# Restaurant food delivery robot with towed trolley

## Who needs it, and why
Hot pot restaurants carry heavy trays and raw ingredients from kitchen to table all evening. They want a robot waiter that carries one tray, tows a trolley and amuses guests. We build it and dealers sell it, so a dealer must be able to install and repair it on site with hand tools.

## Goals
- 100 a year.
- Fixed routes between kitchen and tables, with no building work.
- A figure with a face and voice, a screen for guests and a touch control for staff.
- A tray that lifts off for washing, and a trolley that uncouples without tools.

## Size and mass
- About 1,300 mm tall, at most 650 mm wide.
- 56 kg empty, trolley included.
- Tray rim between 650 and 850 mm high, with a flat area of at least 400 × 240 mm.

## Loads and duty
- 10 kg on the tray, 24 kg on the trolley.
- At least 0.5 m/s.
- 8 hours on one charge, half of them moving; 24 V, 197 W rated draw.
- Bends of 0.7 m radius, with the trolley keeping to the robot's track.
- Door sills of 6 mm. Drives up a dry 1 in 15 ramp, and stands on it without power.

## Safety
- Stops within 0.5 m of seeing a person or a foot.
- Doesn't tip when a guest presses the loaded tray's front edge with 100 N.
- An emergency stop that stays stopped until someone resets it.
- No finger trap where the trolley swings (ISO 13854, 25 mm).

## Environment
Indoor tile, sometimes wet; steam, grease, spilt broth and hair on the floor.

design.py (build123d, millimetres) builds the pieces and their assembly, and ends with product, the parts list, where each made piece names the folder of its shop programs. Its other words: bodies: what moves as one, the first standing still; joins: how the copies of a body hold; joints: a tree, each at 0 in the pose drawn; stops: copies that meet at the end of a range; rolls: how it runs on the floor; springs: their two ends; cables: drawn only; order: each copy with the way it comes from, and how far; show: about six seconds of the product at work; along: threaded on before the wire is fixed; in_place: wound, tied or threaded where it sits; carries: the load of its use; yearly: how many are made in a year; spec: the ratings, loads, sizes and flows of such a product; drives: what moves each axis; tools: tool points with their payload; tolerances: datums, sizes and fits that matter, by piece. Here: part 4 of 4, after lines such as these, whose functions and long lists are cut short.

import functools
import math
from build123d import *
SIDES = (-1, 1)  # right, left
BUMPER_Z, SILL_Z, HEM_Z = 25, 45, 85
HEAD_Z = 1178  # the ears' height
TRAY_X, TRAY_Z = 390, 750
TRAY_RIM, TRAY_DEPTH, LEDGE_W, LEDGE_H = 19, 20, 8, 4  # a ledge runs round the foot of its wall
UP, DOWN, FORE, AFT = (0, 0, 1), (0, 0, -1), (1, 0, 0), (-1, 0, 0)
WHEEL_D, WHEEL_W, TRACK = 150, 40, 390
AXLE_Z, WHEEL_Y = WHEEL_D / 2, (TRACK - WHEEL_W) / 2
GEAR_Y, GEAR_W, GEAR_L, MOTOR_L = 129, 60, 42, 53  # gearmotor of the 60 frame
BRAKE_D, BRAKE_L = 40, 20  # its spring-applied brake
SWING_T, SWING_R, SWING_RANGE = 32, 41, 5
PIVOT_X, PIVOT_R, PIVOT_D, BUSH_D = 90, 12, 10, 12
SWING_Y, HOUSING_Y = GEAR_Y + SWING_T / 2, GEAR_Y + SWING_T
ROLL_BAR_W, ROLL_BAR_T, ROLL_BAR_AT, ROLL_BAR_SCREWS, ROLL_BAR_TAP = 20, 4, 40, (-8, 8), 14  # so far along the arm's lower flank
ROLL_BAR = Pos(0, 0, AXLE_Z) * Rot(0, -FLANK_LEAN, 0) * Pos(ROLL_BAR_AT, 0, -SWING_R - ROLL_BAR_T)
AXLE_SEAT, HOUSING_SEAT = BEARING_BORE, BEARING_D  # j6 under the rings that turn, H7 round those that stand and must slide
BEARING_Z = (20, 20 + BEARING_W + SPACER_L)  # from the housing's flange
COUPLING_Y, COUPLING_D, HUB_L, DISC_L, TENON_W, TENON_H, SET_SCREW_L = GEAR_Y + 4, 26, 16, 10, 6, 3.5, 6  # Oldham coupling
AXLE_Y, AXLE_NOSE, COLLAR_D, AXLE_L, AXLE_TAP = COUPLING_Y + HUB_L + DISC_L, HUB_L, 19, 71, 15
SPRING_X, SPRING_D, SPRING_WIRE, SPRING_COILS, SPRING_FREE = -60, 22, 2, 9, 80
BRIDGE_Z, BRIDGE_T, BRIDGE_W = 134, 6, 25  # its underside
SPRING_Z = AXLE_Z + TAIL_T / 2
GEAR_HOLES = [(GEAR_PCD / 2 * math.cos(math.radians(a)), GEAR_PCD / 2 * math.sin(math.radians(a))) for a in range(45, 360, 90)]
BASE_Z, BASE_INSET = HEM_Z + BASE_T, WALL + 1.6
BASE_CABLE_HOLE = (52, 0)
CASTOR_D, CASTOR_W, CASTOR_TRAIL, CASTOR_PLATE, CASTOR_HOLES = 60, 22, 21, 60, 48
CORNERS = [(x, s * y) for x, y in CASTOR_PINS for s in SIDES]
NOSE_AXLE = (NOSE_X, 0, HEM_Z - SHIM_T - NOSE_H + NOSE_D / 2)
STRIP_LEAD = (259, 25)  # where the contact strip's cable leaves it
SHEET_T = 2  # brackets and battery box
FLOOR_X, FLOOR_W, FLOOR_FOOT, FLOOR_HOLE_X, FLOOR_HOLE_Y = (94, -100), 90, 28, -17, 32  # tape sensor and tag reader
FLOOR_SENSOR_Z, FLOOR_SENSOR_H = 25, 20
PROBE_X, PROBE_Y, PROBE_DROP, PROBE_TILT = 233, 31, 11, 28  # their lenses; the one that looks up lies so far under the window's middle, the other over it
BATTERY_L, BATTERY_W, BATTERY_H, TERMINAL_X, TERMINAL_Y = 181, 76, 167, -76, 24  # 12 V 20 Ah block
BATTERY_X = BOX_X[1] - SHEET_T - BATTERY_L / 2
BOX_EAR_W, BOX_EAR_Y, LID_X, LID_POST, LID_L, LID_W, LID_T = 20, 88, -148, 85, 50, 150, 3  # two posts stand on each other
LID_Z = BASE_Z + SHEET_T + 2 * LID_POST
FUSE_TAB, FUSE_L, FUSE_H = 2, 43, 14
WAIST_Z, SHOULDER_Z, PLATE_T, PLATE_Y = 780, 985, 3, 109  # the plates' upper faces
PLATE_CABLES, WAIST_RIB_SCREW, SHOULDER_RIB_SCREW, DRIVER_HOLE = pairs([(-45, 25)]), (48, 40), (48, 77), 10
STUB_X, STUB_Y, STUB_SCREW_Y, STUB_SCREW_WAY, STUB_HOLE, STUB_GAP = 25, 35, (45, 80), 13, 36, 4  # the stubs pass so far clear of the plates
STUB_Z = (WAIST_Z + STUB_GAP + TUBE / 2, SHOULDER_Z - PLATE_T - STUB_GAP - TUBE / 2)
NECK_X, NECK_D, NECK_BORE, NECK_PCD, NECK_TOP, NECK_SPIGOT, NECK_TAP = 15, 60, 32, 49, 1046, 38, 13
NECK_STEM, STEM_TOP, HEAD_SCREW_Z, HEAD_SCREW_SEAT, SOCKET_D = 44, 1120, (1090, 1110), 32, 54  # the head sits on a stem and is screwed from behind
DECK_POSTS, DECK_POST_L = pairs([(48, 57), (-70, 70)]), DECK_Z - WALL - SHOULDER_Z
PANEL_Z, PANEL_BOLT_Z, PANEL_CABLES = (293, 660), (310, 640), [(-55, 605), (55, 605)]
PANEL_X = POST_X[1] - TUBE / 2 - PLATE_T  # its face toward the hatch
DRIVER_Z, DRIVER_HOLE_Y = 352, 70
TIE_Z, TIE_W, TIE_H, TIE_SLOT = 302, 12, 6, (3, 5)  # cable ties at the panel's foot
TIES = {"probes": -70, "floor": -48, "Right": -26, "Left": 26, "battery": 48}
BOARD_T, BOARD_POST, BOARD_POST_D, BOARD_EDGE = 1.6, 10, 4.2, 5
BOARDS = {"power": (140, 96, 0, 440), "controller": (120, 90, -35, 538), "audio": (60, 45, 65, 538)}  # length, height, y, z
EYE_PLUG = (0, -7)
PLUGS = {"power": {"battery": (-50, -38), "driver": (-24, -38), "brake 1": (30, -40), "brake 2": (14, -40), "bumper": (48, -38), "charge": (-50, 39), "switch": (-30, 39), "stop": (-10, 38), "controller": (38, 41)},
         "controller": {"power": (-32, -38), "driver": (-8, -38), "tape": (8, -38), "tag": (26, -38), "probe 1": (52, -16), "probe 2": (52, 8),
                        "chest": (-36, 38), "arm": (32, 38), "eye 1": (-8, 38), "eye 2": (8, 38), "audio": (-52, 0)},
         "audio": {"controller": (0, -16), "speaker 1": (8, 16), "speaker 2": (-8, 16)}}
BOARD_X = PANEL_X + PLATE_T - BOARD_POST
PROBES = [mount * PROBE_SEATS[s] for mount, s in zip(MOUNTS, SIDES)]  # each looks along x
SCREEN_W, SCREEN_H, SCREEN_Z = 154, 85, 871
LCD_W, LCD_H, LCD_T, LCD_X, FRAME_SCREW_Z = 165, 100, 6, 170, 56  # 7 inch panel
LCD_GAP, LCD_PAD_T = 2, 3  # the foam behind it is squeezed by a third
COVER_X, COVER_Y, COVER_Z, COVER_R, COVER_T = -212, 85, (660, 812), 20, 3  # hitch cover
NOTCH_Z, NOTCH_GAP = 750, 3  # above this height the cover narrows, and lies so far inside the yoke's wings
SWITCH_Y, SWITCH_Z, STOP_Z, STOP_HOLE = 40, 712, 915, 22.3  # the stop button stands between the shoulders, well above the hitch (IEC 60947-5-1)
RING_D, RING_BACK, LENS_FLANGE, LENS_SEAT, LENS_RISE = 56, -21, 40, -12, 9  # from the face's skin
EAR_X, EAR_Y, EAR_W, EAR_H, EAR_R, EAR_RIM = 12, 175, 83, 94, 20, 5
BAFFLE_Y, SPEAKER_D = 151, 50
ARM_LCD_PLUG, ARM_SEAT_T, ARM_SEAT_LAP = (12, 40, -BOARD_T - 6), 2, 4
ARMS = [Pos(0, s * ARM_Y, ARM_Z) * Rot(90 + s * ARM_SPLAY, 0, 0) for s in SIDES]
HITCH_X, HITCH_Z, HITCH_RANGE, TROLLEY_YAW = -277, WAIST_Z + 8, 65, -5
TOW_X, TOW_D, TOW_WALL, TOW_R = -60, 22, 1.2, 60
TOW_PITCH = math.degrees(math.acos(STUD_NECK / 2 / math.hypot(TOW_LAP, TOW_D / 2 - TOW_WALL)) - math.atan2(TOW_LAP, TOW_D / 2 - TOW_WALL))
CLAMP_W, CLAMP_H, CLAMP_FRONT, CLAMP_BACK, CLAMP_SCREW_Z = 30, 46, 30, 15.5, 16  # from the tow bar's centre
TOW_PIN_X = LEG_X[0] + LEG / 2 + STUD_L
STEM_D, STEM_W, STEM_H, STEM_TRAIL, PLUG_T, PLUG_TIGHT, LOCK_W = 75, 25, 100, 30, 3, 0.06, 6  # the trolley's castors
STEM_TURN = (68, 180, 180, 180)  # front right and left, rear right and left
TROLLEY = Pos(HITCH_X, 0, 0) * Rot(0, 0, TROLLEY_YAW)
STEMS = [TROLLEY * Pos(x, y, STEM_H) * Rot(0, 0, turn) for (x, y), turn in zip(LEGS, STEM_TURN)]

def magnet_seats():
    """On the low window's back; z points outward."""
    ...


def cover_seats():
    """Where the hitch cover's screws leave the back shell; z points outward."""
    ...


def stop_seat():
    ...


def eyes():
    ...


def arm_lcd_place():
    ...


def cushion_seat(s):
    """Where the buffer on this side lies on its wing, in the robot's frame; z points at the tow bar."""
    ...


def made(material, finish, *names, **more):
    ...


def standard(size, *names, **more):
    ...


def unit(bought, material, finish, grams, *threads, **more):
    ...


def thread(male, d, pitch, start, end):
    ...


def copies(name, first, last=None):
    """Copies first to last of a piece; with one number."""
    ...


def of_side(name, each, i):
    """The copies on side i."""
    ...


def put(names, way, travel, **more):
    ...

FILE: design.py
def thread_in(names, *moves):
    """Into a place that is shut in: the moves from there outward."""
    return {"put": [names] if isinstance(names, str) else names, "path": [[round(v, 3) for v in move] for move in moves]}


def group(name, first, *steps):
    return {"group": name, "steps": [{"put": [first] if isinstance(first, str) else first}, *steps]}


def spot(place, x=0, y=0, z=0):
    return [round(v, 3) for v in (place * Pos(x, y, z)).position]


def aim(place, way=UP):
    return tuple(round(v, 5) for v in (place * Pos(way)).position - place.position)


def hinge(name, on, point, axis, **more):
    return {"name": name, "type": "hinge", "on": on, "moves": name, "at": list(point), "axis": list(axis), **more}


def plug(board, name):
    """The mouth of a plug on the panel, and a point straight behind it."""
    (_, _, y, z), (u, v) = BOARDS[board], PLUGS[board][name]
    return [(BOARD_X - BOARD_T - depth, y - u, z + v) for depth in (8, 24)]


def cable(d, colour, points, last="body"):
    ways = [(Vector(points[min(i + 1, len(points) - 1)]) - Vector(points[max(i - 1, 0)])).normalized() for i in range(len(points))]
    return {"d": d, "finish": f"{colour} rubber",
            "through": [[last if i == len(points) - 1 else "body", [round(v, 1) for v in p], [round(v, 3) for v in way]] for i, (p, way) in enumerate(zip(points, ways))]}


def through_tie(bundle, dy, d=4):
    return [(PANEL_X - d / 2 - inset, TIES[bundle] + dy, TIE_Z + dz) for inset, dz in ((12, 12), (0, 3), (0, -5), (0, -13))]


def past_driver(bundle, dy):
    return [(-166, TIES[bundle] + dy, DRIVER_Z + 20), (-161, TIES[bundle] + dy, DRIVER_Z - 28), (-146, TIES[bundle] + dy, DRIVER_Z - 40)] + through_tie(bundle, dy)


def down_to_base(bundle, dy):
    return past_driver(bundle, dy) + [(-100, TIES[bundle] + dy, 279), (-50, TIES[bundle] + dy, 274)]


def up_to_chest(side, dx, dy):
    (y, z), (x, waist) = PANEL_CABLES[side], PLATE_CABLES[side]
    return [(PANEL_X + run, y + dy, z + dx) for run in (-14, 0, 14)] + [(x - dx - 8, (y + waist) / 2 + dy, 670)] + [(x - dx, waist + dy, WAIST_Z + rise) for rise in (-25, 0, 25)]


def through_neck(dx, dy):
    return [(NECK_X + dx - 8, dy * 2, 920), (NECK_X + dx, dy, SHOULDER_Z - 20), (NECK_X + dx, dy, SHOULDER_Z + 30), (NECK_X + dx, dy, STEM_TOP - 25), (NECK_X + dx, dy, STEM_TOP)]


def into_cover(y, dz):
    return [(-138, 5 * y + math.copysign(15, y), 640), (-132, 2 * y, 690), (-137, y, SWITCH_Z + dz - 2), (-147, y, SWITCH_Z + dz), (-160, y, SWITCH_Z + dz)]


def through_base(dx, dy):
    x, y = BASE_CABLE_HOLE[0] + dx, BASE_CABLE_HOLE[1] + dy
    return [(x - 15, y, 190), (x, y, BASE_Z + 25), (x, y, HEM_Z), (x, y, HEM_Z - 18)]


def drive_steps(i, s):
    out, inward = (0, s, 0), (0, -s, 0)
    outer, inner, spacers, bushes, hubs, grubs = (of_side(name, 2, i) for name in ("Bearing outer ring", "Bearing inner ring", "Inner spacer", "Pivot bush", "Coupling hub", "Coupling screw"))
    return [group(f"axle {i}", f"Axle-{i}", put(f"Coupling key-{i}", FORE, 10), put(hubs[1], inward, 20), put(grubs[1], FORE, 10)),
            group(f"motor {i}", [f"Gearmotor-{i}", f"Gearmotor shaft-{i}"], put(hubs[0], out, 20), put(grubs[0], FORE, 10)),
            group(f"bearings {i}", f"Bearing housing-{i}", put([outer[1], inner[1]], inward, 55), put([f"Outer spacer-{i}", spacers[0]], inward, 45), put([outer[0], inner[0]], inward, 40),
                  put(f"Circlip-{i}", inward, 30), put(f"@axle {i}", inward, 80), put(spacers[1], out, 30), put(f"Wheel key-{i}", FORE, 10)),
            group(f"wheel {i}", [f"Wheel hub-{i}"], put(f"Tyre-{i}", out, 45)),  # it is moulded on there
            group(f"pivot {i}", f"Pivot bracket-{i}", put(of_side("Bracket dowel", 2, i), UP, 10)),
            group(f"drive {i}", f"Swing arm-{i}", put(bushes[0], inward, 15), put(bushes[1], out, 15), put(f"@motor {i}", inward, 30), put(f"Coupling disc-{i}", out, 30),
                  put(f"@bearings {i}", out, 20), put(of_side("Gearmotor screw", 4, i), out, 55), put(f"@pivot {i}", FORE, 40), put(f"Pivot pin-{i}", out, 65), put(f"E-clip-{i}", AFT, 14),
                  put(f"@wheel {i}", out, 65), put(f"End washer-{i}", out, 10), put(f"Wheel screw with thread lock-{i}", out, 20)),
            put(f"@drive {i}", DOWN, 90), put(of_side("Pivot bracket screw", 2, i), DOWN, 35), put(f"Spring-{i}", UP, 50),
            group(f"bridge {i}", f"Spring bridge-{i}", put(f"Buffer-{i}", DOWN, 15)), put(f"@bridge {i}", UP, 60), put(of_side("Bridge screw", 2, i), UP, 15),
            group(f"guide {i}", f"Spring guide-{i}", put(f"Droop washer-{i}", DOWN, 15)), put(f"@guide {i}", DOWN, 100), put(f"End washer-{i + 2}", DOWN, 10), put(f"Guide screw-{i}", DOWN, 110)]


def side_steps(i, s, side):
    out, inward = (0, s, 0), (0, -s, 0)
    return [group(f"side {i}", f"Liner-{i}", put(of_side("Liner insert", 6, i), inward, 10), put(f"{side} side shell-1", out, 20)),
            put(f"@side {i}", out, 200), put(of_side("Liner screw", 6, i), inward, 30)]


def arm_steps(i, s, side):
    out, inward = (0, s, 0), (0, -s, 0)
    screen = [group("panel of the arm", "Arm cover-1", put("Arm display-1", aim(ARMS[0], DOWN), 15)),
              group("screen", "Right arm outer-1", put("Arm cover seat-1", aim(ARMS[0], DOWN), 35), put("@panel of the arm", aim(ARMS[0]), 20))] if s < 0 else []
    stubs = [group(f"stub {k}", f"Stub-{k}", put(f"Stub core-{k}", inward, 80)) for k in (2 * i - 1, 2 * i)]
    return [*screen, *stubs, group(f"arm {i}", f"Cantilever-{i}", *[put(f"@{stub['group']}", inward, 20) for stub in stubs],
                           put([f"Upper arm pad-{i}", *of_side("Forearm pad", 2, i)], inward, 20),
                           put(f"{side} arm inner-1", inward, 170), put("@screen" if screen else f"{side} arm outer-1", out, 50), put(f"{side} forearm cap-1", FORE, 280)),
            put(f"@arm {i}", out, 200), put(of_side("Stub washer", 4, i), AFT, 150), put(of_side("Stub screw", 4, i), AFT, 150)]


def eye_steps(i):
    behind = aim(eyes()[i - 1], DOWN)
    return [group(f"eye {i}", f"Eye ring-{i}", put(f"Lens-{i}", behind, 25), put(f"Eye board-{i}", behind, 10), put(of_side("Eye screw", 2, i), behind, 12))]


def castor_unit(name, i):
    return [f"{name} {part}-{i}" for part in ("plate" if name == "Castor" else "head", "fork", "wheel")]


BLUE, SILVER, WHITE, BLACK = "#3f7fd6 paint", "#c9c7c2 paint", "#f1efe8 paint", "#101012 paint"
STEEL, SHEET, BAR, STAINLESS = "mild steel S235", "aluminium 5052-H32", "aluminium 6061-T6", "stainless steel 304"
GEARMOTOR = "brushless planetary gear motor 24 V 60 W 3000 rpm, 40:1, 60 frame, Hall encoder, spring-applied brake 0.1 N m 24 V 0.2 A, keyed 12 mm shaft"
CASTOR = "swivel castor, top plate 60 x 60, 60 x 22 polyurethane, 85 high, 50 kg"
OMNI = "fixed castor with double omni wheel 50 x 22, top plate 40 x 60, 83 high, 45 kg"
SWIVEL = "trolley swivel castor 75 x 25 with M10 stem, 60 kg"
BRAKED, LOCKED = "trolley swivel castor 75 x 25 with M10 stem and pedal brake, 60 kg", "trolley swivel castor 75 x 25 with direction lock and square plug for tube 25 x 25, 60 kg"
STOP_BUTTON, ROCKER = "mushroom stop button, 22 mm panel hole, latching, normally closed, 24 V 3 A", "round rocker switch, hole 23, on-off, 16 A 250 V"
ROD_END, RESET_BUTTON = "rod end bearing SA10 T/K, M10 male", "metal push button, 16 mm panel hole, momentary, normally open, 24 V 3 A"
BUFFER = unit("rubber buffer 15 x 10 with M4 stud", "rubber", "black rubber", 4, thread(True, 4, 0.7, (0, 0, 0), (0, 0, 10)))
SENSOR_THREADS = [thread(False, 4, 0.7, (0, s * FLOOR_HOLE_Y, 0), (8, s * FLOOR_HOLE_Y, 0)) for s in SIDES]
STEM_THREAD = thread(True, 10, 1.5, (0, 0, 0), (0, 0, 25))
POST_NAMES = ["Right-hand post-1", "Left-hand post-1", "Left-hand post-2", "Right-hand post-2"]
LIMBS = [(1, -1, "Right"), (2, 1, "Left")]
TROLLEY_CASTORS = [("trolley front right", "Front castor", 1, STEMS[0]), ("trolley front left", "Tracking castor", 1, STEMS[1]),
                   ("trolley rear right", "Rear castor", 1, STEMS[2]), ("trolley rear left", "Rear castor", 2, STEMS[3])]
SWIVELS = [castor for castor in TROLLEY_CASTORS if castor[1] != "Tracking castor"]
ROBOT_CASTORS = [f"{end} {side.lower()} castor" for end in ("front", "rear") for i, s, side in LIMBS]
TERMINAL_Z, TERMINALS_X = BASE_Z + SHEET_T + BATTERY_H + 4, BATTERY_X + TERMINAL_X
BACKWARD, FORWARD = aim(TROLLEY, AFT), aim(TROLLEY, FORE)

product = {
    "name": "Restaurant food delivery robot with towed trolley",
    "yearly": 100,
    "pieces": {
        **made("ABS", BLUE, "Right side shell", "Left side shell", "Liner", "Back shell", "Hatch", "Rear cap", "Right arm inner", "Right arm outer", "Left arm inner", "Left arm outer"),
        **made("ABS", SILVER, "Skirt front", "Chest", "Deck", "Sill", "Front sill", "Tray carrier", "Crown", "Throat"),
        **made("ABS", "#c9c7c2 plastic", "Tray"),  # self-coloured and unpainted; it lifts off to be washed
        **made("ABS", "#101012 plastic", "Bumper"),
        **made("ABS", WHITE, "Face shell"),
        **made("ABS", "#e4dfd0 plastic", "Waist rib", "Shoulder rib", "Front head rib", "Rear head rib"),
        **made("acrylic", "#0c0c0e plastic", "Low window", "Chest window"),  # the low one passes infrared, and the chest's is smoked, so the lit display shows
        **made("acrylic", "#bdb9a2 plastic", "Lens"),
        **made("PA12", SILVER, "Right ear", "Left ear", "Collar", "Bezel"),
        **made("PA12", BLUE, "Hitch cover", "Right forearm cap", "Left forearm cap"),
        **made("PA12", "#d8d8d4 plastic", "Seam strap", "Display frame", "Upper arm pad", "Forearm pad", "Low hatch boss", "High hatch boss", "Low back boss", "High back boss",
               "Cap boss", "Neck block", "Arm cover seat", "Window seat"),
        **made("PA12", "#867c66 paint", "Eye ring"),
        **made("resin", WHITE, "Lip"),
        **made("resin", BLACK, "Ear panel", "Arm cover"),
        **made("rubber", "black rubber", "Droop washer"),
        **made("foam", "black rubber", "Display pad", "Battery pad", "Battery buffer", "Battery side pad", "Deck seal"),
        **made("TPU", "#8f2f1e plastic", "Tyre"),
        **made(STEEL, "dark grey paint", "Base plate", "Right-hand post", "Left-hand post", "Post foot", "Cantilever", "Stub", "Stub core", "Spring bridge"),
        **made(STEEL, BLUE, "Stop yoke"),
        **made(STEEL, "zinc steel", "Spring guide", "End washer", "Inner spacer", "Outer spacer"),
        **made("steel C45", "blackened steel", "Axle", "Pivot pin", "Hitch tongue", "Hitch fork"),
        **made("spring steel", "steel", "Spring"), **made("spring steel", "zinc steel", "Anti-roll bar"),
        **made(SHEET, "aluminium", "Waist plate", "Shoulder plate", "Panel", "Battery box", "Battery lid", "Floor bracket", "Sensor bracket", "Raised bracket", "Display bracket", "Anti-tip shim"),
        **made(BAR, "aluminium", "Swing arm", "Pivot bracket", "Bearing housing", "Wheel hub", "Neck tube", "Arm block"),
        **made(BAR, BLACK, "Clamp body", threads=[thread(False, 10, 1.5, (CLAMP_FRONT, 0, 0), (TOW_D / 2, 0, 0))]), **made(BAR, BLACK, "Clamp cap"),
        **made(STAINLESS, "polished stainless steel", "End frame", "Shelf", "Tow bar", "Tow stud", "Shelf sleeve"),
        **made("FR4", "green plastic", "Power board", "Controller board", "Audio board", "Eye board"),
        "Gearmotor": unit(GEARMOTOR, "aluminium", "black paint", 1600, *[thread(False, 5, 0.8, (x, y, 0), (x, y, -15)) for x, y in GEAR_HOLES]),
        "Gearmotor shaft": unit(GEARMOTOR, "steel", "steel", 32),
        "Coupling hub": unit("Oldham coupling hub 26 x 16, steel, bore 12 with 4 mm keyway and M4 set screw hole, 12 N m", "steel", "blackened steel", 53, thread(False, 4, 0.7, (COUPLING_D / 2, 0, HUB_L / 2), (7.8, 0, HUB_L / 2))),
        "Coupling disc": unit("Oldham coupling disc 26 x 10, aluminium bronze, 12 N m", "bronze", "bronze", 32),
        **standard("BEARING 6002", "Bearing outer ring", "Bearing inner ring"),
        "Circlip": unit("bore circlip DIN 472 32 x 1.2, groove 33.7 x 1.3", "spring steel", "blackened spring steel", 2.3),
        "Coupling key": unit("round-ended key 4 x 4 x 14 to DIN 6885", "steel C45", "bright steel", 1.7),
        "Wheel key": unit("round-ended key 5 x 5 x 16 to DIN 6885", "steel C45", "bright steel", 2.9),

        "Pivot bush": unit("flanged plain bush 10 x 12 x 10, flange 18, plastic", "filled pa6 with solid lubricant", "dark grey plastic", 0.7),
        "Buffer": BUFFER, "Tray peg": BUFFER,
        "Yoke buffer": unit("foam safety bumper 40 x 40 x 25 with polyurethane skin, normally closed, 24 V 1 A, opens at 20 N, 15 of overtravel, self-adhesive, lead with plug", "foam", "#3f7fd6 plastic", 20),
        "Anti-tip fork": unit(OMNI, "zinc steel", "zinc steel", 125), "Anti-tip wheel": unit(OMNI, "polyurethane", "grey", 40),
        "Castor plate": unit(CASTOR, "zinc steel", "zinc steel", 110), "Castor fork": unit(CASTOR, "zinc steel", "zinc steel", 120), "Castor wheel": unit(CASTOR, "polyurethane", "grey", 60),
        "Front castor head": unit(BRAKED, "zinc steel", "zinc steel", 63, STEM_THREAD), "Front castor fork": unit(BRAKED, "zinc steel", "zinc steel", 156), "Front castor wheel": unit(BRAKED, "rubber", "#55524c rubber", 101),
        "Tracking castor head": unit(LOCKED, "zinc steel", "zinc steel", 80), "Tracking castor fork": unit(LOCKED, "zinc steel", "zinc steel", 118), "Tracking castor wheel": unit(LOCKED, "rubber", "#55524c rubber", 101),
        "Rear castor head": unit(SWIVEL, "zinc steel", "zinc steel", 63, STEM_THREAD), "Rear castor fork": unit(SWIVEL, "zinc steel", "zinc steel", 112), "Rear castor wheel": unit(SWIVEL, "rubber", "#55524c rubber", 101),
        "Leg plug": unit("threaded tube insert M10 for tube 25 x 25", "PA6", "black plastic", 18, thread(False, 10, 1.5, (0, 0, 0), (0, 0, 28))),
        "Battery": unit("sealed lead-acid battery 12 V 20 Ah, 181 x 76 x 167", "ABS", "black plastic", 5700),
        "Battery fuse": unit("in-line blade fuse holder with cap and fixing tab, with a 20 A 32 V fuse", "pa6", "black plastic", 18),
        "Cable tie": unit("cable tie 3.6 x 140, nylon, 180 N", "pa66", "black plastic", 0.7, flexible=True),
        "Motor driver": unit("dual brushless motor driver 24 V, 2 x 10 A, Hall inputs, RS-485", "aluminium", "black anodised aluminium", 330),
        "Tape sensor": unit("magnetic tape guidance sensor, 16 points, 12 V 0.1 A, RS-485", "aluminium", "black anodised aluminium", 160, *SENSOR_THREADS),
        "Tag reader": unit("RFID floor tag reader 125 kHz, 12 V 0.15 A, RS-485", "ABS", "grey plastic", 130, *SENSOR_THREADS),
        "Obstacle sensor": unit("infrared time-of-flight depth sensor, 120 x 65 degrees, 160 x 60 points, 0.05 to 2 m, zones set over RS-485, switching output, 12 V 0.2 A", "ABS", "black plastic", 35),
        "Contact strip": unit("safety contact strip 19 x 8, cut to 860, normally closed, 24 V 1 A, self-adhesive", "rubber", "black rubber", 110),
        "Chest display": unit("7 inch serial LCD module 800 x 480, 12 V 0.3 A", "glass", "black plastic", 260),
        "Arm display": unit("3.2 inch serial touch LCD module 400 x 240, board 95 x 47.6, glass 81 x 47.6, 5 V 0.1 A", "glass", "#1e78ff plastic", 45),
        "Speaker": unit("round speaker 50 mm, 8 ohm 2 W", "steel", "black paint", 30),
        "Stop button": unit(STOP_BUTTON, "pa6", "black plastic", 14, thread(True, 22, 1.5, (0, 0, -13), (0, 0, -0.5))), "Stop button head": unit(STOP_BUTTON, "pa6", "red plastic", 14),
        "Stop button nut": unit(STOP_BUTTON, "pa6", "grey plastic", 4, thread(False, 22, 1.5, (0, 0, 0), (0, 0, 6))), "Stop button contacts": unit(STOP_BUTTON, "pa6", "grey plastic", 28),
        "Main switch": unit(ROCKER, "pa6", "black plastic", 6), "Main switch rocker": unit(ROCKER, "pc", "black plastic", 2.5),
        "Reset button": unit(RESET_BUTTON, "stainless steel", "stainless steel", 12, thread(True, 16, 1, (0, 0, -15), (0, 0, 0))), "Reset button head": unit(RESET_BUTTON, "stainless steel", "stainless steel", 2),
        "Reset button nut": unit(RESET_BUTTON, "brass", "nickel", 2, thread(False, 16, 1, (0, 0, 0), (0, 0, 3))),
        "Charge socket": unit("GX aviation connector, 16 mm panel socket of the reverse type, 3 female contacts, 125 V, 7 A", "zinc alloy", "nickel", 12, thread(True, 16, 1, (0, 0, 0), (0, 0, 11.5))),
        "Socket nut": unit("panel nut M16 x 1", "brass", "nickel", 1.4, thread(False, 16, 1, (0, 0, 0), (0, 0, 2))),
        "Rod end": unit(ROD_END, "zinc steel", "chrome", 37, thread(True, 10, 1.5, (-48, 0, 0), (-19, 0, 0))), "Rod end ball": unit(ROD_END, "bearing steel", "chrome", 17),
        "Hitch pin": unit("clevis pin ISO2341 B 10 x 50, 3.2 mm cross hole, zinc-plated", "free-cutting steel", "zinc steel", 38),
        "R-clip": unit("R-clip 2 mm, for 8 to 10 mm pin, DIN11024, zinc-plated", "spring steel", "zinc steel", 2.4, flexible=True),
        "Grommet": unit("open cable grommet, hole 20, bore 14, groove 3", "rubber", "black rubber", 2.2),
        "Base grommet": unit("open cable grommet, hole 20, bore 14, groove 6", "rubber", "black rubber", 2.5),
        "Lid post": unit("male-female hexagon standoff M5 x 85 + 8, 8 across flats, steel", "steel", "zinc steel", 36,
                         thread(True, 5, 0.8, (0, 0, 0), (0, 0, -8)), thread(False, 5, 0.8, (0, 0, LID_POST), (0, 0, LID_POST - 12.5))),
        "Deck post": unit("brass spacer post M4 x 30, tapped both ends, 7 across flats", "brass", "brass", 9.2,
                          thread(False, 4, 0.7, (0, 0, 0), (0, 0, 10)), thread(False, 4, 0.7, (0, 0, DECK_POST_L), (0, 0, DECK_POST_L - 10))),
        **standard("ISO4762 M3x8", "Board screw", "Sensor screw"), **standard("ISO4762 M4x6", "Floor bracket screw", "Sensor bracket screw"), **standard("ISO4762 M4x8", "Floor sensor screw", "Cover screw", "Liner screw"),
        **standard("ISO4762 M4x10", "Driver screw", "Deck post screw"), **standard("ISO4762 M4x12", "Back screw", "Cap screw", "Rib screw"), **standard("ISO4026 M4x6", "Coupling screw"),
        **standard("ISO4762 M5x12", "Neck screw", "Lid screw", "Tray screw"), **standard("ISO4762 M5x16", "Head screw", "Anti-roll screw"), **standard("ISO4762 M5x25", "Clamp screw"),
        **standard("ISO4762 M5x50", "Gearmotor screw", "Front sill screw"), **standard("ISO4762 M6x10", "Castor screw", "Anti-tip screw", "Plate screw", "Panel screw"), **standard("ISO4762 M6x12", "Foot screw", "Bridge screw"),
        **standard("ISO4762 M6x20", "Tongue screw", "Arm block screw", "Pivot bracket screw", "Fork screw"),
        **standard("ISO4762 M6x35", "Stub screw"), **standard("ISO7089 M6", "Stub washer"), **standard("ISO4762 M6x100", "Guide screw"),
        **standard("ISO7380 M4x12", "Deck screw"), **standard("ISO7380 M6x16", "Wheel screw with thread lock"), **standard("ISO7380 M6x35", "Shelf screw", finish="stainless steel"),
        **standard("TAPPING 2.9x9.5", "Eye screw"), **standard("TAPPING 3.5x13", "Display screw"),
        **standard("TAPPING 4.8x19", "Sill screw"), **standard("TAPPING 4.8x38", "Bumper screw"), **standard("ISO7089 M5", "Bumper washer", "Front sill washer"),
        **standard("ISO7040 M6", "Shelf nut", finish="stainless steel"), **standard("ISO4035 M10", "Jam nut"), **standard("DIN6799 8", "E-clip"),
        **standard("CLINCH M4", "Driver nut", "Back nut", "Rib nut"), **standard("CLINCH M6", "Plate nut", "Panel nut"), **standard("STANDOFF M3x10", "Board post"),
        **standard("CLINCH M3", "Sensor nut"), **standard("ISO2338 4x12", "Bracket dowel"), **standard("ISO2338 6x24", "Tow pin", finish="stainless steel"), **standard("MAGNET 10x3", "Window magnet"),
        **standard("INSERT M4x6", "Liner insert", "Cover insert", "Peg insert", "Cap insert"), **standard("INSERT M5x7", "Tray insert"),
    },
    "bodies": {
        "body": ["Base plate-1"],
        **{f"{side.lower()} swing arm": [f"{name}-{i}" for name in ("Swing arm", "Gearmotor", "Bearing housing", "Outer spacer", "Circlip")]
           + of_side("Pivot bush", 2, i) + of_side("Bearing outer ring", 2, i) + of_side("Gearmotor screw", 4, i) + of_side("Anti-roll screw", 2, i) for i, s, side in LIMBS},
        **{f"{side.lower()} wheel": [f"{name}-{i}" for name in ("Axle", "Gearmotor shaft", "Coupling disc", "Coupling key", "Wheel key", "Wheel hub", "Tyre", "End washer", "Wheel screw with thread lock")]
           + [copy for name in ("Bearing inner ring", "Inner spacer", "Coupling hub", "Coupling screw") for copy in of_side(name, 2, i)] for i, s, side in LIMBS},
        **{f"{name} {part}": [f"Castor {part}-{i}"] for i, name in enumerate(ROBOT_CASTORS, 1) for part in ("fork", "wheel")},
        "stop button": ["Stop button head-1"], "reset button": ["Reset button head-1"], "main switch": ["Main switch rocker-1"],
        "anti-tip wheel": ["Anti-tip wheel-1"],
        "tow bar": ["Rod end-1", "Jam nut-1", "Clamp body-1", "Clamp cap-1", "Tow bar-1", *copies("Clamp screw", 2)],
        "trolley": [*copies("End frame", 2), *copies("Tow stud", 2), *copies("Tow pin", 2), *copies("Shelf", 3), *copies("Shelf sleeve", 12), *copies("Shelf screw", 12), *copies("Shelf nut", 12),
                    *copies("Leg plug", 3), *[f"{piece} head-{i}" for name, piece, i, place in TROLLEY_CASTORS], "Tracking castor fork-1"],
        **{f"{name} fork": [f"{piece} fork-{i}"] for name, piece, i, place in SWIVELS},
        **{f"{name} wheel": [f"{piece} wheel-{i}"] for name, piece, i, place in TROLLEY_CASTORS},
    },
    "joins": [
        # The screws and studs of drives, castors, base plate and hitch go in with medium thread locker, but for those that pass through plastic
        # TIG fillet welds
        *[[post, f"Post foot-{k}", "weld"] for k, post in enumerate(POST_NAMES, 1)], *[[stub, f"Cantilever-{i}", "weld"] for i in (1, 2) for stub in of_side("Stub", 2, i)],
        *[[core, stub, "weld"] for core, stub in zip(copies("Stub core", 4), copies("Stub", 4))], *[[stud, "End frame-1", "weld"] for stud in copies("Tow stud", 2)],
        # Bushes and dowels are sold oversize and are drawn at their holes' size; the plugs' barbed ribs are drawn crushed; inserts are melted in; clinch parts are swaged
        *[[name, piece, "press"] for i in (1, 2) for names, piece in ((of_side("Pivot bush", 2, i), f"Swing arm-{i}"),
                                                                   (of_side("Bearing inner ring", 2, i), f"Axle-{i}"), (of_side("Liner insert", 6, i), f"Liner-{i}"),
                                                                   (of_side("Bracket dowel", 2, i), f"Pivot bracket-{i}"), ([f"Tow pin-{i}"], f"Tow stud-{i}"), ([f"Leg plug-{i + 1}"], "End frame-2")) for name in names],
        ["Leg plug-1", "End frame-1", "press"], ["Tracking castor head-1", "End frame-1", "press"],
        *[[name, piece, "press"] for names, piece in ((copies("Plate nut", 4) + copies("Rib nut", 2), "Waist plate-1"), (copies("Plate nut", 5, 8) + copies("Rib nut", 3, 4) + ["Back nut-4"], "Shoulder plate-1"), (["Back nut-1"], "Battery box-1"),
                                                      (copies("Board post", 12) + copies("Driver nut", 2) + copies("Back nut", 2, 3) + copies("Panel nut", 4), "Panel-1"),
                                                      (copies("Cover insert", 4), "Hitch cover-1"), (copies("Tray insert", 4) + copies("Peg insert", 4), "Tray carrier-1"), (["Cap insert-1"], "Rear head rib-1")) for name in names],
        *[[f"Tyre-{i}", f"Wheel hub-{i}", "overmould"] for i in (1, 2)],
        *[[f"{clip}-{i}", f"{seat}-{i}", "snap"] for i in (1, 2) for clip, seat in (("Circlip", "Bearing housing"), ("E-clip", "Pivot pin"))],
        *[[name, plate, "snap"] for name, plate in zip(copies("Grommet", 4) + ["Base grommet-1"], ["Waist plate-1"] * 2 + ["Panel-1"] * 2 + ["Base plate-1"])],
        *[[tie, "Panel-1", "tie"] for tie in copies("Cable tie", len(TIES))], *[[f"Window magnet-{i}", f"Window magnet-{i + 2}", "magnet"] for i in (1, 2)],
        ["Tray-1", "Tray carrier-1", "rests"], ["R-clip-1", "Hitch pin-1", "snap"], ["Main switch-1", "Hitch cover-1", "snap"], ["Clamp body-1", "Tow bar-1", "clamp"], ["Clamp cap-1", "Tow bar-1", "clamp"],
        # Two-part methacrylate adhesive. Contact strip, yoke buffers, foam pads and seal, speakers, arm cover and arm display sit on adhesive tape and peel off for service
        *[[a, b, "glue"] for i, s, side in LIMBS for a, b in (
            (f"{side} side shell-1", f"Liner-{i}"), (f"{side} arm inner-1", f"{side} arm outer-1"), (f"Eye ring-{i}", "Face shell-1"), (f"Lens-{i}", f"Eye ring-{i}"), (f"Speaker-{i}", f"{side} ear-1"),
            (f"Ear panel-{i}", f"{side} ear-1"), (f"{side} ear-1", "Front head rib-1"), (f"{side} ear-1", "Rear head rib-1"),
            (f"Yoke buffer-{i}", "Stop yoke-1"), (f"Window magnet-{i}", "Low window-1"), (f"Window magnet-{i + 2}", "Window seat-1"),
            ("Contact strip-1", f"Bumper-{i}"), (f"{side} forearm cap-1", f"{side} arm inner-1"), (f"{side} forearm cap-1", f"{side} arm outer-1"),
            *[(pad, other) for pad in (f"Upper arm pad-{i}", *of_side("Forearm pad", 2, i)) for other in (f"Cantilever-{i}", f"{side} arm inner-1")])],
        *[[f"{name}-1", f"{shell}-1", "glue"] for shell, names in (
            ("Skirt front", ("Front sill", "Window seat", "Seam strap")), ("Chest", ("Seam strap", "Waist rib", "Shoulder rib", "Bezel", "Display frame")), ("Chest window", ("Bezel", "Display frame")),
            ("Face shell", ("Lip", "Front head rib")), ("Crown", ("Front head rib", "Rear head rib")), ("Throat", ("Front head rib", "Rear head rib", "Neck block")), ("Rear cap", ("Cap boss",)),
            ("Neck block", ("Front head rib", "Rear head rib")), ("Display bracket", ("Display pad",)),
            ("Hatch", ("Low hatch boss", "High hatch boss")), ("Back shell", ("Low back boss", "High back boss")),
            ("Right arm outer", ("Arm cover seat",)), ("Arm cover", ("Arm cover seat", "Arm display")), ("Deck", ("Deck seal",)), ("Battery lid", ("Battery pad",)), ("Battery box", ("Battery buffer",))) for name in names],
        *[[pad, "Battery box-1", "glue"] for pad in copies("Battery side pad", 4)],
    ],
    "joints": [
        *[hinge(f"{side.lower()} swing arm", "body", (PIVOT_X, s * SWING_Y, AXLE_Z), (0, 1, 0), range=[-SWING_RANGE, SWING_RANGE]) for i, s, side in LIMBS],
        *[hinge(f"{side.lower()} wheel", f"{side.lower()} swing arm", (0, s * TRACK / 2, AXLE_Z), (0, 1, 0)) for i, s, side in LIMBS],
        *[joint for name, (x, y) in zip(ROBOT_CASTORS, CORNERS) for joint in (
            hinge(f"{name} fork", "body", (x, y, HEM_Z), UP), hinge(f"{name} wheel", f"{name} fork", (x - CASTOR_TRAIL, y, CASTOR_D / 2), (0, 1, 0)))],
        hinge("anti-tip wheel", "body", NOSE_AXLE, (0, 1, 0)),
        hinge("tow bar", "body", (HITCH_X, 0, HITCH_Z), UP, range=[-HITCH_RANGE - TROLLEY_YAW, HITCH_RANGE - TROLLEY_YAW]),
        hinge("trolley", "tow bar", spot(TROLLEY, TOW_PIN_X, 0, HITCH_Z), aim(TROLLEY, (0, 1, 0)), range=[-round(TOW_PITCH, 1), round(TOW_PITCH, 1)]),
        *[hinge(f"{name} fork", "trolley", spot(place), UP) for name, piece, i, place in SWIVELS],
        *[hinge(f"{name} wheel", "trolley" if piece == "Tracking castor" else f"{name} fork", spot(place, STEM_TRAIL, 0, STEM_D / 2 - STEM_H), aim(place, (0, 1, 0))) for name, piece, i, place in TROLLEY_CASTORS],
        {"name": "stop button", "type": "slide", "on": "body", "moves": "stop button", "at": spot(stop_seat()), "axis": list(aim(stop_seat(), DOWN)), "range": [0, 5]},
        {"name": "reset button", "type": "slide", "on": "body", "moves": "reset button", "at": [COVER_X, 0, SWITCH_Z], "axis": list(FORE), "range": [0, 2.5]},
        hinge("main switch", "body", (COVER_X, -SWITCH_Y, SWITCH_Z), (0, 1, 0), range=[0, 20]),
    ],
    "stops": [{"joint": f"{side.lower()} swing arm", "at": e * SWING_RANGE, "between": [f"Swing arm-{i}", f"{stop}-{i}"]} for i, s, side in LIMBS for e, stop in ((1, "Buffer"), (-1, "Droop washer"))]
             + [{"joint": "tow bar", "at": s * HITCH_RANGE - TROLLEY_YAW, "between": ["Tow bar-1", f"Yoke buffer-{i}"]} for i, s, side in LIMBS]
             + [{"joint": "trolley", "at": e * round(TOW_PITCH, 1), "between": ["Tow stud-1", "Tow bar-1"]} for e in SIDES],
    "springs": [{"copy": f"Spring-{i}", "from": ["body", [SPRING_X, s * SWING_Y, BRIDGE_Z]], "to": [f"{side.lower()} swing arm", [SPRING_X, s * SWING_Y, SPRING_Z]]} for i, s, side in LIMBS]
               + [{"copy": "Anti-roll bar-1", "from": ["right swing arm", spot(ROLL_BAR, 0, -SWING_Y, ROLL_BAR_T)], "to": ["left swing arm", spot(ROLL_BAR, 0, SWING_Y, ROLL_BAR_T)]}],
    "drives": [{"joint": f"{side.lower()} wheel", "by": [f"Gearmotor-{i}", f"Gearmotor shaft-{i}"], "rated": 4, "peak": 8, "speed": 450, "brake": True} for i, s, side in LIMBS],
    "tools": [{"on": "Tray-1", "at": [TRAY_X, 0, TRAY_Z - TRAY_DEPTH], "payload_kg": 10}],
    "rolls": {"along": [1, 0, 0], "wheels": [["right wheel", "Tyre-1"], ["left wheel", "Tyre-2"], *[[f"{name} wheel", f"Castor wheel-{i}"] for i, name in enumerate(ROBOT_CASTORS, 1)],
                                             *[[f"{name} wheel", f"{piece} wheel-{i}"] for name, piece, i, place in TROLLEY_CASTORS]]},
    # Electrics
    # 24 V battery rail: two 12 V 20 Ah blocks in series through a 20 A fuse (link cables), battery cable to the power board, 15 A blade fuse.
    #   The charge socket lies on it through a 5 A fuse and no diode, so a three-stage charger (3 A, 29.4 V, then 27.4 V float) senses the blocks and gives them 2.45 V a cell.
    #   The charger's plug earths the socket's third contact, which holds the drives off (charge cable).
    # Logic rail: 2 A resettable fuse, main switch (switch cable), and a cut-out that drops it under 22 V. It feeds both converters and the stop chain.
    # Stop chain, 0.45 A: stop button (stop cable), both yoke buffers (buffer cables), contact strip (bumper cable), and the contact of a relay that holds itself. Any one drops it.
    #   The reset button (reset cable) bridges none of them: each press gives one pulse of 0.1 s across that relay's own contact, so a held or stuck button does nothing more.
    #   The controller reads the chain, the reset button and the drive rail, and closes the drive relays only once the button has been pressed and let go.
    # 24 V drive rail, 7 A rated and 14 A peak: through two relays in series to the dual motor driver (driver cable). Both coils hang on the stop chain. The first charges
    #   the driver through 68 ohm and the second then bridges that, so the controller finds a welded contact at each start.
    #   Each gearmotor, 3.5 A rated and 7 A peak, has a phase cable and a Hall encoder cable from the driver. The controller starts at 0.3 m/s2 and stops at 0.5.
    # 12 V rail, 1.5 A, from a converter on the power board: chest display, tape sensor, tag reader and two obstacle sensors, each by its own cable from the controller.
    # 5 V rail, 1.5 A, from a second converter: controller (link cable, with 12 V, both relays' orders and the sense lines), arm display, two eye boards,
    #   and the audio board, which drives the two speakers from the controller's voice memory. The controller talks to the driver and all four sensors over RS-485.
    # The obstacle sensors' zones, set from the arm display, span the whole width from 30 above the floor to over the tray. Anything within 0.45 m of the tray's edge, or under it,
    #   stops the robot in 0.41 m; at a table it creeps up at 0.1 m/s, which the contact strip's 8 can take. No plug fits a socket of another voltage or purpose.
    "cables": [
        *[cable(4, "red", [(TERMINALS_X, s * (BATTERY_W / 2 - TERMINAL_Y), TERMINAL_Z), (TERMINALS_X + 14, s * (BATTERY_W / 2 - TERMINAL_Y), TERMINAL_Z + 16), (LID_X + s * 8 - 12, s * 8 - 10, LID_Z + 15),
                           (LID_X + s * 8, -28, LID_Z + 11), (LID_X + s * 8, FUSE_L - BOX_EAR_Y, LID_Z + LID_T + FUSE_H / 2)]) for s in SIDES],
        *[cable(4, colour, [(x, y + s * 2.5, z) for x, y, z in plug("power", "battery")] + past_driver("battery", s * 2.5)
                + [(-134, TIES["battery"] + s * 6, 277), (-180, 20 + s * 38, 290), (TERMINALS_X + 8, s * (BATTERY_W / 2 + TERMINAL_Y), TERMINAL_Z + 20), (TERMINALS_X, s * (BATTERY_W / 2 + TERMINAL_Y), TERMINAL_Z)])
          for colour, s in (("red", 1), ("black", -1))],
        cable(6, "red", plug("power", "driver") + [(-166, 26, DRIVER_Z + 42), (-162, 28, DRIVER_Z + 29), (PANEL_X - 34, 28, DRIVER_Z + 27)]),
        cable(4, "red", plug("power", "switch") + [(-165, 22, 510), (-160, -10, 565), (-150, -30, 600)] + into_cover(-4, -4) + [(-172, -SWITCH_Y + 8, SWITCH_Z), (COVER_X + 25, -SWITCH_Y, SWITCH_Z)]),
        cable(4, "black", plug("power", "charge") + [(-165, 46, 510), (-160, 38, 570)] + into_cover(4, -4) + [(-175, SWITCH_Y - 8, SWITCH_Z), (COVER_X + 14, SWITCH_Y, SWITCH_Z)]),
        cable(4, "yellow", [(x, y + 4, z) for x, y, z in plug("power", "stop")] + [(-170, 16, 510), (-160, 30, 570), (-130, 30, 640), (-120, 28, 720), (-118, 24, 800), spot(stop_seat(), 0, -50, -35), spot(stop_seat(), 0, -19, -35)]),
        *[cable(3, "yellow", [(x, y - s * 1.5, z + 3) for x, y, z in plug("power", "stop")] + [(-176, 8 - s * 4, 510), (-168, -s * 20, 570)] + into_cover(-s * 1.8, 7)
                + [(-180, -s * 14, NOTCH_Z - 10), spot(cushion_seat(s) * Pos(0, 0, -40), y=-s * 14), spot(cushion_seat(s), z=-20), spot(cushion_seat(s), z=-10), spot(cushion_seat(s))]) for s in SIDES],
        cable(4, "yellow", [(x, y - 4, z) for x, y, z in plug("power", "stop")] + [(-172, 2, 510), (-164, -24, 570)] + into_cover(-1, 2) + [(COVER_X + 33, 0, SWITCH_Z)]),
        cable(7, "grey", plug("power", "controller") + [(-164, -21, 490)] + plug("controller", "power")[::-1]),
        cable(4, "grey", plug("controller", "driver") + [(-172, -27, 460), (-166, -28, DRIVER_Z + 40), (PANEL_X - 34, -28, DRIVER_Z + 27)]),
        cable(4, "grey", plug("controller", "audio") + [(-156, 42, 530)] + plug("audio", "controller")[::-1]),
        *[cable(d, "black", [(PANEL_X - 30, s * y, DRIVER_Z - 31.5)] + through_tie(side, s * dy, d)[1:] + [(-96, s * y, 278), (-45, s * y, 274), (-5, s * y, 220), (5, s * (y + 26), 140),
                             (0, s * (y + 29), AXLE_Z + GEAR_W / 2 - 0.5)], f"{side.lower()} swing arm") for i, s, side in LIMBS for d, y, dy in ((6, 32, 3), (4, 26, -1.5))],
        *[cable(2.5, "white", plug("power", f"brake {i}") + past_driver(side, -4.5 * s) + [(-96, s * 20, 278), (-45, s * 20, 274), (-8, s * 20, 220), (3, s * 22, 140),
                              (0, s * (GEAR_Y - GEAR_L - MOTOR_L - BRAKE_L / 2), AXLE_Z + BRAKE_D / 2)], f"{side.lower()} swing arm") for i, s, side in LIMBS],
        cable(4, "black", plug("controller", "tape") + [(-172, -48, 450)] + down_to_base("floor", -4) + through_base(3, -3) + [(70, -24, 58), (76, -60, 39), (FLOOR_X[0], -65, FLOOR_SENSOR_Z + 10)]),
        cable(4, "black", plug("controller", "tag") + [(-172, -58, 450)] + down_to_base("floor", 0) + through_base(-3, 0) + [(30, 0, 55), (-25, 0, 37), (FLOOR_X[1] + 50, 0, FLOOR_SENSOR_Z + 10)]),
        cable(4, "yellow", plug("power", "bumper") + down_to_base("floor", 4) + through_base(3, 3) + [(68, 36, 60), (96, 54, 54), (135, 38, 50), (190, STRIP_LEAD[1], 37), (220, STRIP_LEAD[1], 35), (*STRIP_LEAD, 35)]),
        *[cable(4, "black", plug("controller", f"probe {i}") + [(-168, -78 + 3 * s, 450)] + down_to_base("probes", 2 * s)
                + [(40, 10 * s - 30, 250), (110, s * PROBE_Y, 215), spot(place, -70), spot(place, -30), spot(place, -6)]) for (i, s, side), place in zip(LIMBS, PROBES)],
        cable(4, "grey", plug("controller", "chest") + [(-150, -25, 592)] + up_to_chest(0, 4, 0) + [(20, -40, 850), (130, -50, SCREEN_Z), (LCD_X + LCD_GAP - 8, -50, SCREEN_Z)]),
        cable(4, "grey", plug("controller", "arm") + [(-150, -62, 592)] + up_to_chest(0, -2, -3.5) + [(-20, -70, 900), (STUB_X, -88, STUB_Z[1] - 42), (STUB_X, -108, STUB_Z[1] - 20), (STUB_X, -124, STUB_Z[1] - 13.5), (STUB_X, -150, STUB_Z[1] - 13.5),
                                                                                                    (STUB_X + 6, -168, STUB_Z[1] - 17), (48, -180, 940), spot(ARMS[0] * arm_lcd_place(), *ARM_LCD_PLUG)]),
        *[cable(4, "grey", plug("controller", f"eye {i}") + [(-156, 0, 574)] * (s > 0) + [(-150, 38 * s, 586)] + up_to_chest(i - 1, -2, 3.5 * -s) + through_neck(5, 5 * s)
                + [(32, 12 * s, STEM_TOP + 22), (70, 38 * s, 1155), spot(eyes()[i - 1], *EYE_PLUG, RING_BACK - 30), spot(eyes()[i - 1], *EYE_PLUG, RING_BACK - BOARD_T - 6)]) for i, s, side in LIMBS],
        *[cable(4, "black", plug("audio", f"speaker {i}") + [(-150, 58 + 4 * s, 585)] + up_to_chest(1, 1 + 3 * s, 1.75 - 1.75 * s) + through_neck(-5, 5 * s)
                + [(NECK_X - 5, 18 * s, STEM_TOP + 22), (NECK_X - 5, 65 * s, 1155), (EAR_X, s * (BAFFLE_Y - 35), HEAD_Z - 16), (EAR_X, s * (BAFFLE_Y - 8.5), HEAD_Z - 16)]) for i, s, side in LIMBS],
    ],
    "order": [
        {"put": ["Base plate-1"]}, put("Base grommet-1", UP, 15),
        *[step for i, s, side in LIMBS for step in drive_steps(i, s)],
        put("Anti-roll bar-1", aim(ROLL_BAR, DOWN), 60), put(copies("Anti-roll screw", 4), aim(ROLL_BAR, DOWN), 20),
        *[step for i, name in ((1, "Tape sensor"), (2, "Tag reader")) for step in (
            group(f"floor sensor {i}", f"Floor bracket-{i}", put(f"{name}-1", FORE, 10), put(of_side("Floor sensor screw", 2, i), AFT, 12)),
            put(f"@floor sensor {i}", DOWN, 30), put(of_side("Floor bracket screw", 2, i), DOWN, 10))],
        put("Sill-1", DOWN, 50), put("Sill-2", DOWN, 50), put(copies("Sill screw", 10), UP, 22),
        *[put(castor_unit("Castor", i), DOWN, 30) for i in (1, 2, 3, 4)], put(copies("Castor screw", 16), DOWN, 12),
        put("Anti-tip shim-1", DOWN, 10), put(["Anti-tip fork-1", "Anti-tip wheel-1"], DOWN, 30), put(copies("Anti-tip screw", 4), DOWN, 12),
        *[step for k, post in enumerate(POST_NAMES, 1) for step in (group(f"post {k}", f"Post foot-{k}", put(post, UP, 10)), put(f"@post {k}", UP, 20))], put(copies("Foot screw", 8), UP, 14),
        *[group(f"mount {i}", f"{name}-1", put(of_side("Sensor nut", 2, i), aim(PROBES[i - 1], AFT), 6)) for i, name in ((1, "Sensor bracket"), (2, "Raised bracket"))],
        put("@mount 1", UP, 10), put("@mount 2", UP, 10), put(copies("Sensor bracket screw", 4), UP, 10),
        group("battery box", "Battery box-1", put("Back nut-1", FORE, 6), put("Battery buffer-1", FORE, 10),
              *[put(of_side("Battery side pad", 2, i), (0, -s, 0), 10) for i, s, side in LIMBS]), put("@battery box", UP, 20), put(copies("Lid post", 2), UP, 12), put(copies("Lid post", 3, 4), UP, 12),
        group("waist", "Waist plate-1", put(["Plate nut-1", "Plate nut-3"], AFT, 8), put(["Plate nut-2", "Plate nut-4"], FORE, 8), put(copies("Grommet", 2), UP, 12),
              put(copies("Rib nut", 2), DOWN, 8), put(["Hitch tongue-1", "Arm block-1", "Arm block-3"], UP, 10), put(copies("Tongue screw", 2) + [f"Arm block screw-{k}" for k in (1, 2, 5, 6)], DOWN, 24)), put("@waist", UP, 260),
        group("shoulders", "Shoulder plate-1", put(["Plate nut-5", "Plate nut-7"], AFT, 8), put(["Plate nut-6", "Plate nut-8", "Back nut-4"], FORE, 8), put("Neck tube-1", UP, 10),
              put(copies("Rib nut", 3, 4) + ["Arm block-2", "Arm block-4"], DOWN, 10), put([f"Arm block screw-{k}" for k in (3, 4, 7, 8)], UP, 24),
              put(copies("Neck screw", 4), DOWN, 15), put(copies("Deck post", 4), UP, 10), put(copies("Deck post screw", 4), DOWN, 14)), put("@shoulders", UP, 50),
        put([f"Plate screw-{k}" for k in (1, 3, 5, 7)], FORE, 35), put([f"Plate screw-{k}" for k in (2, 4, 6, 8)], AFT, 35),
        put("Battery-2", UP, 60), put("Battery-1", UP, 60), group("lid", "Battery lid-1", put("Battery pad-1", DOWN, 10)), put("@lid", UP, 20), put("Battery fuse-1", UP, 10), put(copies("Lid screw", 2), UP, 14),
        group("panel", "Panel-1", put(copies("Board post", 12) + copies("Driver nut", 2) + copies("Back nut", 2, 3), FORE, 14), put(copies("Grommet", 3, 4) + copies("Panel nut", 4), AFT, 12),
              put(["Power board-1", "Controller board-1", "Audio board-1", "Motor driver-1"], AFT, 15), put(copies("Board screw", 12) + copies("Driver screw", 2), AFT, 14)),
        put("@panel", AFT, 40), put(copies("Panel screw", 4), FORE, 35), {"put": copies("Cable tie", len(TIES)), "in_place": "tied"},
        *[step for i, s, side in LIMBS for step in side_steps(i, s, side)],
        *[step for i, s, side in LIMBS for step in arm_steps(i, s, side)],
        group("bracket", "Display bracket-1", put("Display pad-1", FORE, 10)),
        group("chest", "Chest-1", put("Bezel-1", FORE, 20), put("Chest window-1", AFT, 40), put("Display frame-1", AFT, 90), put("Chest display-1", AFT, 20), put("@bracket", AFT, 15),
              put(copies("Display screw", 2), AFT, 16), put("Waist rib-1", AFT, 130), put("Shoulder rib-1", AFT, 90)),
        *[group(name.lower(), f"{name}-1", *[put(f"Window magnet-{k}", aim(place, way), 10) for k, place in enumerate(magnet_seats(), first)]) for name, first, way in (("Low window", 1, DOWN), ("Window seat", 3, UP))],
        group("front", "Skirt front-1", put("Front sill-1", AFT, 80), put("@window seat", AFT, 80), put("Seam strap-1", AFT, 40), put("@chest", FORE, 130)),
        put("@front", FORE, 450), put(copies("Front sill washer", 2), DOWN, 5), put(copies("Front sill screw", 2), DOWN, 55), put(copies("Rib screw", 2), UP, 250), put(copies("Rib screw", 3, 4), UP, 20),
        put("Bumper-1", DOWN, 30), put("Bumper-2", DOWN, 30), put(copies("Bumper washer", 12), DOWN, 5), put(copies("Bumper screw", 12), DOWN, 42), put("Contact strip-1", FORE, 20),
        *[step for i, place in enumerate(PROBES, 1) for step in (put(f"Obstacle sensor-{i}", aim(place, FORE), 70), put(of_side("Sensor screw", 2, i), aim(place, FORE), 70))], put("@low window", FORE, 80),

        group("carrier", "Tray carrier-1", put(copies("Tray insert", 4), DOWN, 10), put(copies("Peg insert", 4), UP, 10), put(copies("Tray peg", 4), UP, 12)),
        put("@carrier", UP, 40), put(copies("Tray screw", 4), DOWN, 60), put("Tray-1", UP, 30),
        group("deck", "Deck-1", put("Deck seal-1", DOWN, 10)), put("@deck", UP, 120), put("Collar-1", UP, 120), put(copies("Deck screw", 4), UP, 15),
        group("cover", "Hitch cover-1", *[put(f"Cover insert-{k}", aim(seat, DOWN), 10) for k, seat in enumerate(cover_seats(), 1)],
              put(["Main switch-1", "Main switch rocker-1"], AFT, 30), put(["Reset button-1", "Reset button head-1"], AFT, 40), put("Reset button nut-1", FORE, 35),
              put("Charge socket-1", FORE, 20), put("Socket nut-1", AFT, 14)),
        group("back", "Back shell-1", put(["Low back boss-1", "High back boss-1"], FORE, 20), put("@cover", AFT, 20),
              put(["Stop button-1", "Stop button head-1"], aim(stop_seat()), 20), put("Stop button nut-1", aim(stop_seat(), DOWN), 15), put("Stop button contacts-1", aim(stop_seat(), DOWN), 10),
              *[put(f"Cover screw-{k}", aim(seat, DOWN), 12) for k, seat in enumerate(cover_seats(), 1)]), put("@back", AFT, 120), put(copies("Back screw", 3, 4), AFT, 100),
        *eye_steps(1), *eye_steps(2),
        group("face", "Face shell-1", put("Lip-1", FORE, 20), *[put(f"@eye {i}", aim(eyes()[i - 1], DOWN), 20) for i in (1, 2)]),
        *[group(f"ear {i}", f"{side} ear-1", put(f"Speaker-{i}", (0, -s, 0), 20), put(f"Ear panel-{i}", (0, s, 0), 10)) for i, s, side in LIMBS],
        group("rear rib", "Rear head rib-1", put("Cap insert-1", FORE, 10)),
        group("head", "Throat-1", put("Neck block-1", UP, 110), put("Front head rib-1", FORE, 10), put("@rear rib", AFT, 10), put("Crown-1", UP, 100),
              *[put(f"@ear {i}", (0, s, 0), 35) for i, s, side in LIMBS], put("@face", FORE, 40)),
        put("@head", UP, 90), put(copies("Head screw", 2), AFT, 40),
        group("cap", "Rear cap-1", put("Cap boss-1", FORE, 80)), put("@cap", AFT, 100), put("Cap screw-1", AFT, 100),
        group("yoke", "Stop yoke-1", *[put(f"Yoke buffer-{i}", aim(cushion_seat(s)), 12) for i, s, side in LIMBS]),
        put("@yoke", AFT, 15), put("Hitch fork-1", AFT, 10), put("Fork screw-1", AFT, 65),
        group("hatch", "Hatch-1", put(["Low hatch boss-1", "High hatch boss-1"], FORE, 20)), put("@hatch", AFT, 120), put(copies("Back screw", 2), AFT, 100),
        group("link", ["Rod end-1", "Rod end ball-1"], put("Jam nut-1", BACKWARD, 30), put("Clamp body-1", BACKWARD, 25)),
        group("rear frame", "End frame-2", put(copies("Shelf sleeve", 7, 12), FORWARD, 30)),
        group("trolley", "End frame-1", put(copies("Tow stud", 2), FORWARD, 10), put("Tow bar-1", FORWARD, 30), *[put(f"Tow pin-{i}", aim(TROLLEY, (0, s, 0)), 30) for i, s, side in LIMBS],
              put(copies("Shelf sleeve", 6), BACKWARD, 30),
              put(copies("Shelf", 3), BACKWARD, 20), put(copies("Shelf screw", 6), FORWARD, 40), put(copies("Shelf nut", 6), BACKWARD, 10),
              put("@rear frame", BACKWARD, 20), put(copies("Shelf screw", 7, 12), BACKWARD, 40), thread_in(copies("Shelf nut", 7, 12), [12 * v for v in FORWARD], (0, 0, -30), (0, -450, 0)), put(copies("Leg plug", 3), DOWN, 30),
              *[put(castor_unit(piece, i), DOWN, 30) for name, piece, i, place in TROLLEY_CASTORS],
              put("@link", FORWARD, 20), put("Clamp cap-1", BACKWARD, 20), put(copies("Clamp screw", 2), BACKWARD, 30)),
        put("@trolley", AFT, 60), put("Hitch pin-1", UP, 55), put("R-clip-1", (0, -1, 0), 30),
    ],
    "show": [
        {"light": True, "seconds": 0.5},
        {"move": {"roll": 500, "tow bar": -TROLLEY_YAW, "trolley front right fork": 180 - STEM_TURN[0]}, "seconds": 2},
        {"move": {"roll": 900, "right swing arm": SWING_RANGE, "left swing arm": SWING_RANGE}, "seconds": 1},
        {"move": {"roll": 1200, "right swing arm": 0, "left swing arm": 0, "tow bar": 35}, "seconds": 1.5},
        {"move": {"roll": 1500, "tow bar": -TROLLEY_YAW}, "seconds": 1.5},
    ],
    "carries": [{"on": ["Tray-1"], "newtons": 100}, *[{"on": [name], "newtons": 80} for name in copies("Shelf", 3)]],
    "tolerances": {"Axle": {"features": [{"at": [0, AXLE_SEAT / 2, HOUSING_Y + BEARING_Z[1] - AXLE_Y], "size": [-0.003, 0.008], "ra": 0.8}]},  # j6
                   "Bearing housing": {"features": [{"at": [HOUSING_SEAT / 2, 0, BEARING_Z[1]], "size": "H7", "ra": 1.6}]}},
    "spec": {"size": [None, None, 1300], "grams": 56000, "volts": 24, "watts": 197, "run_hours": 8},
}
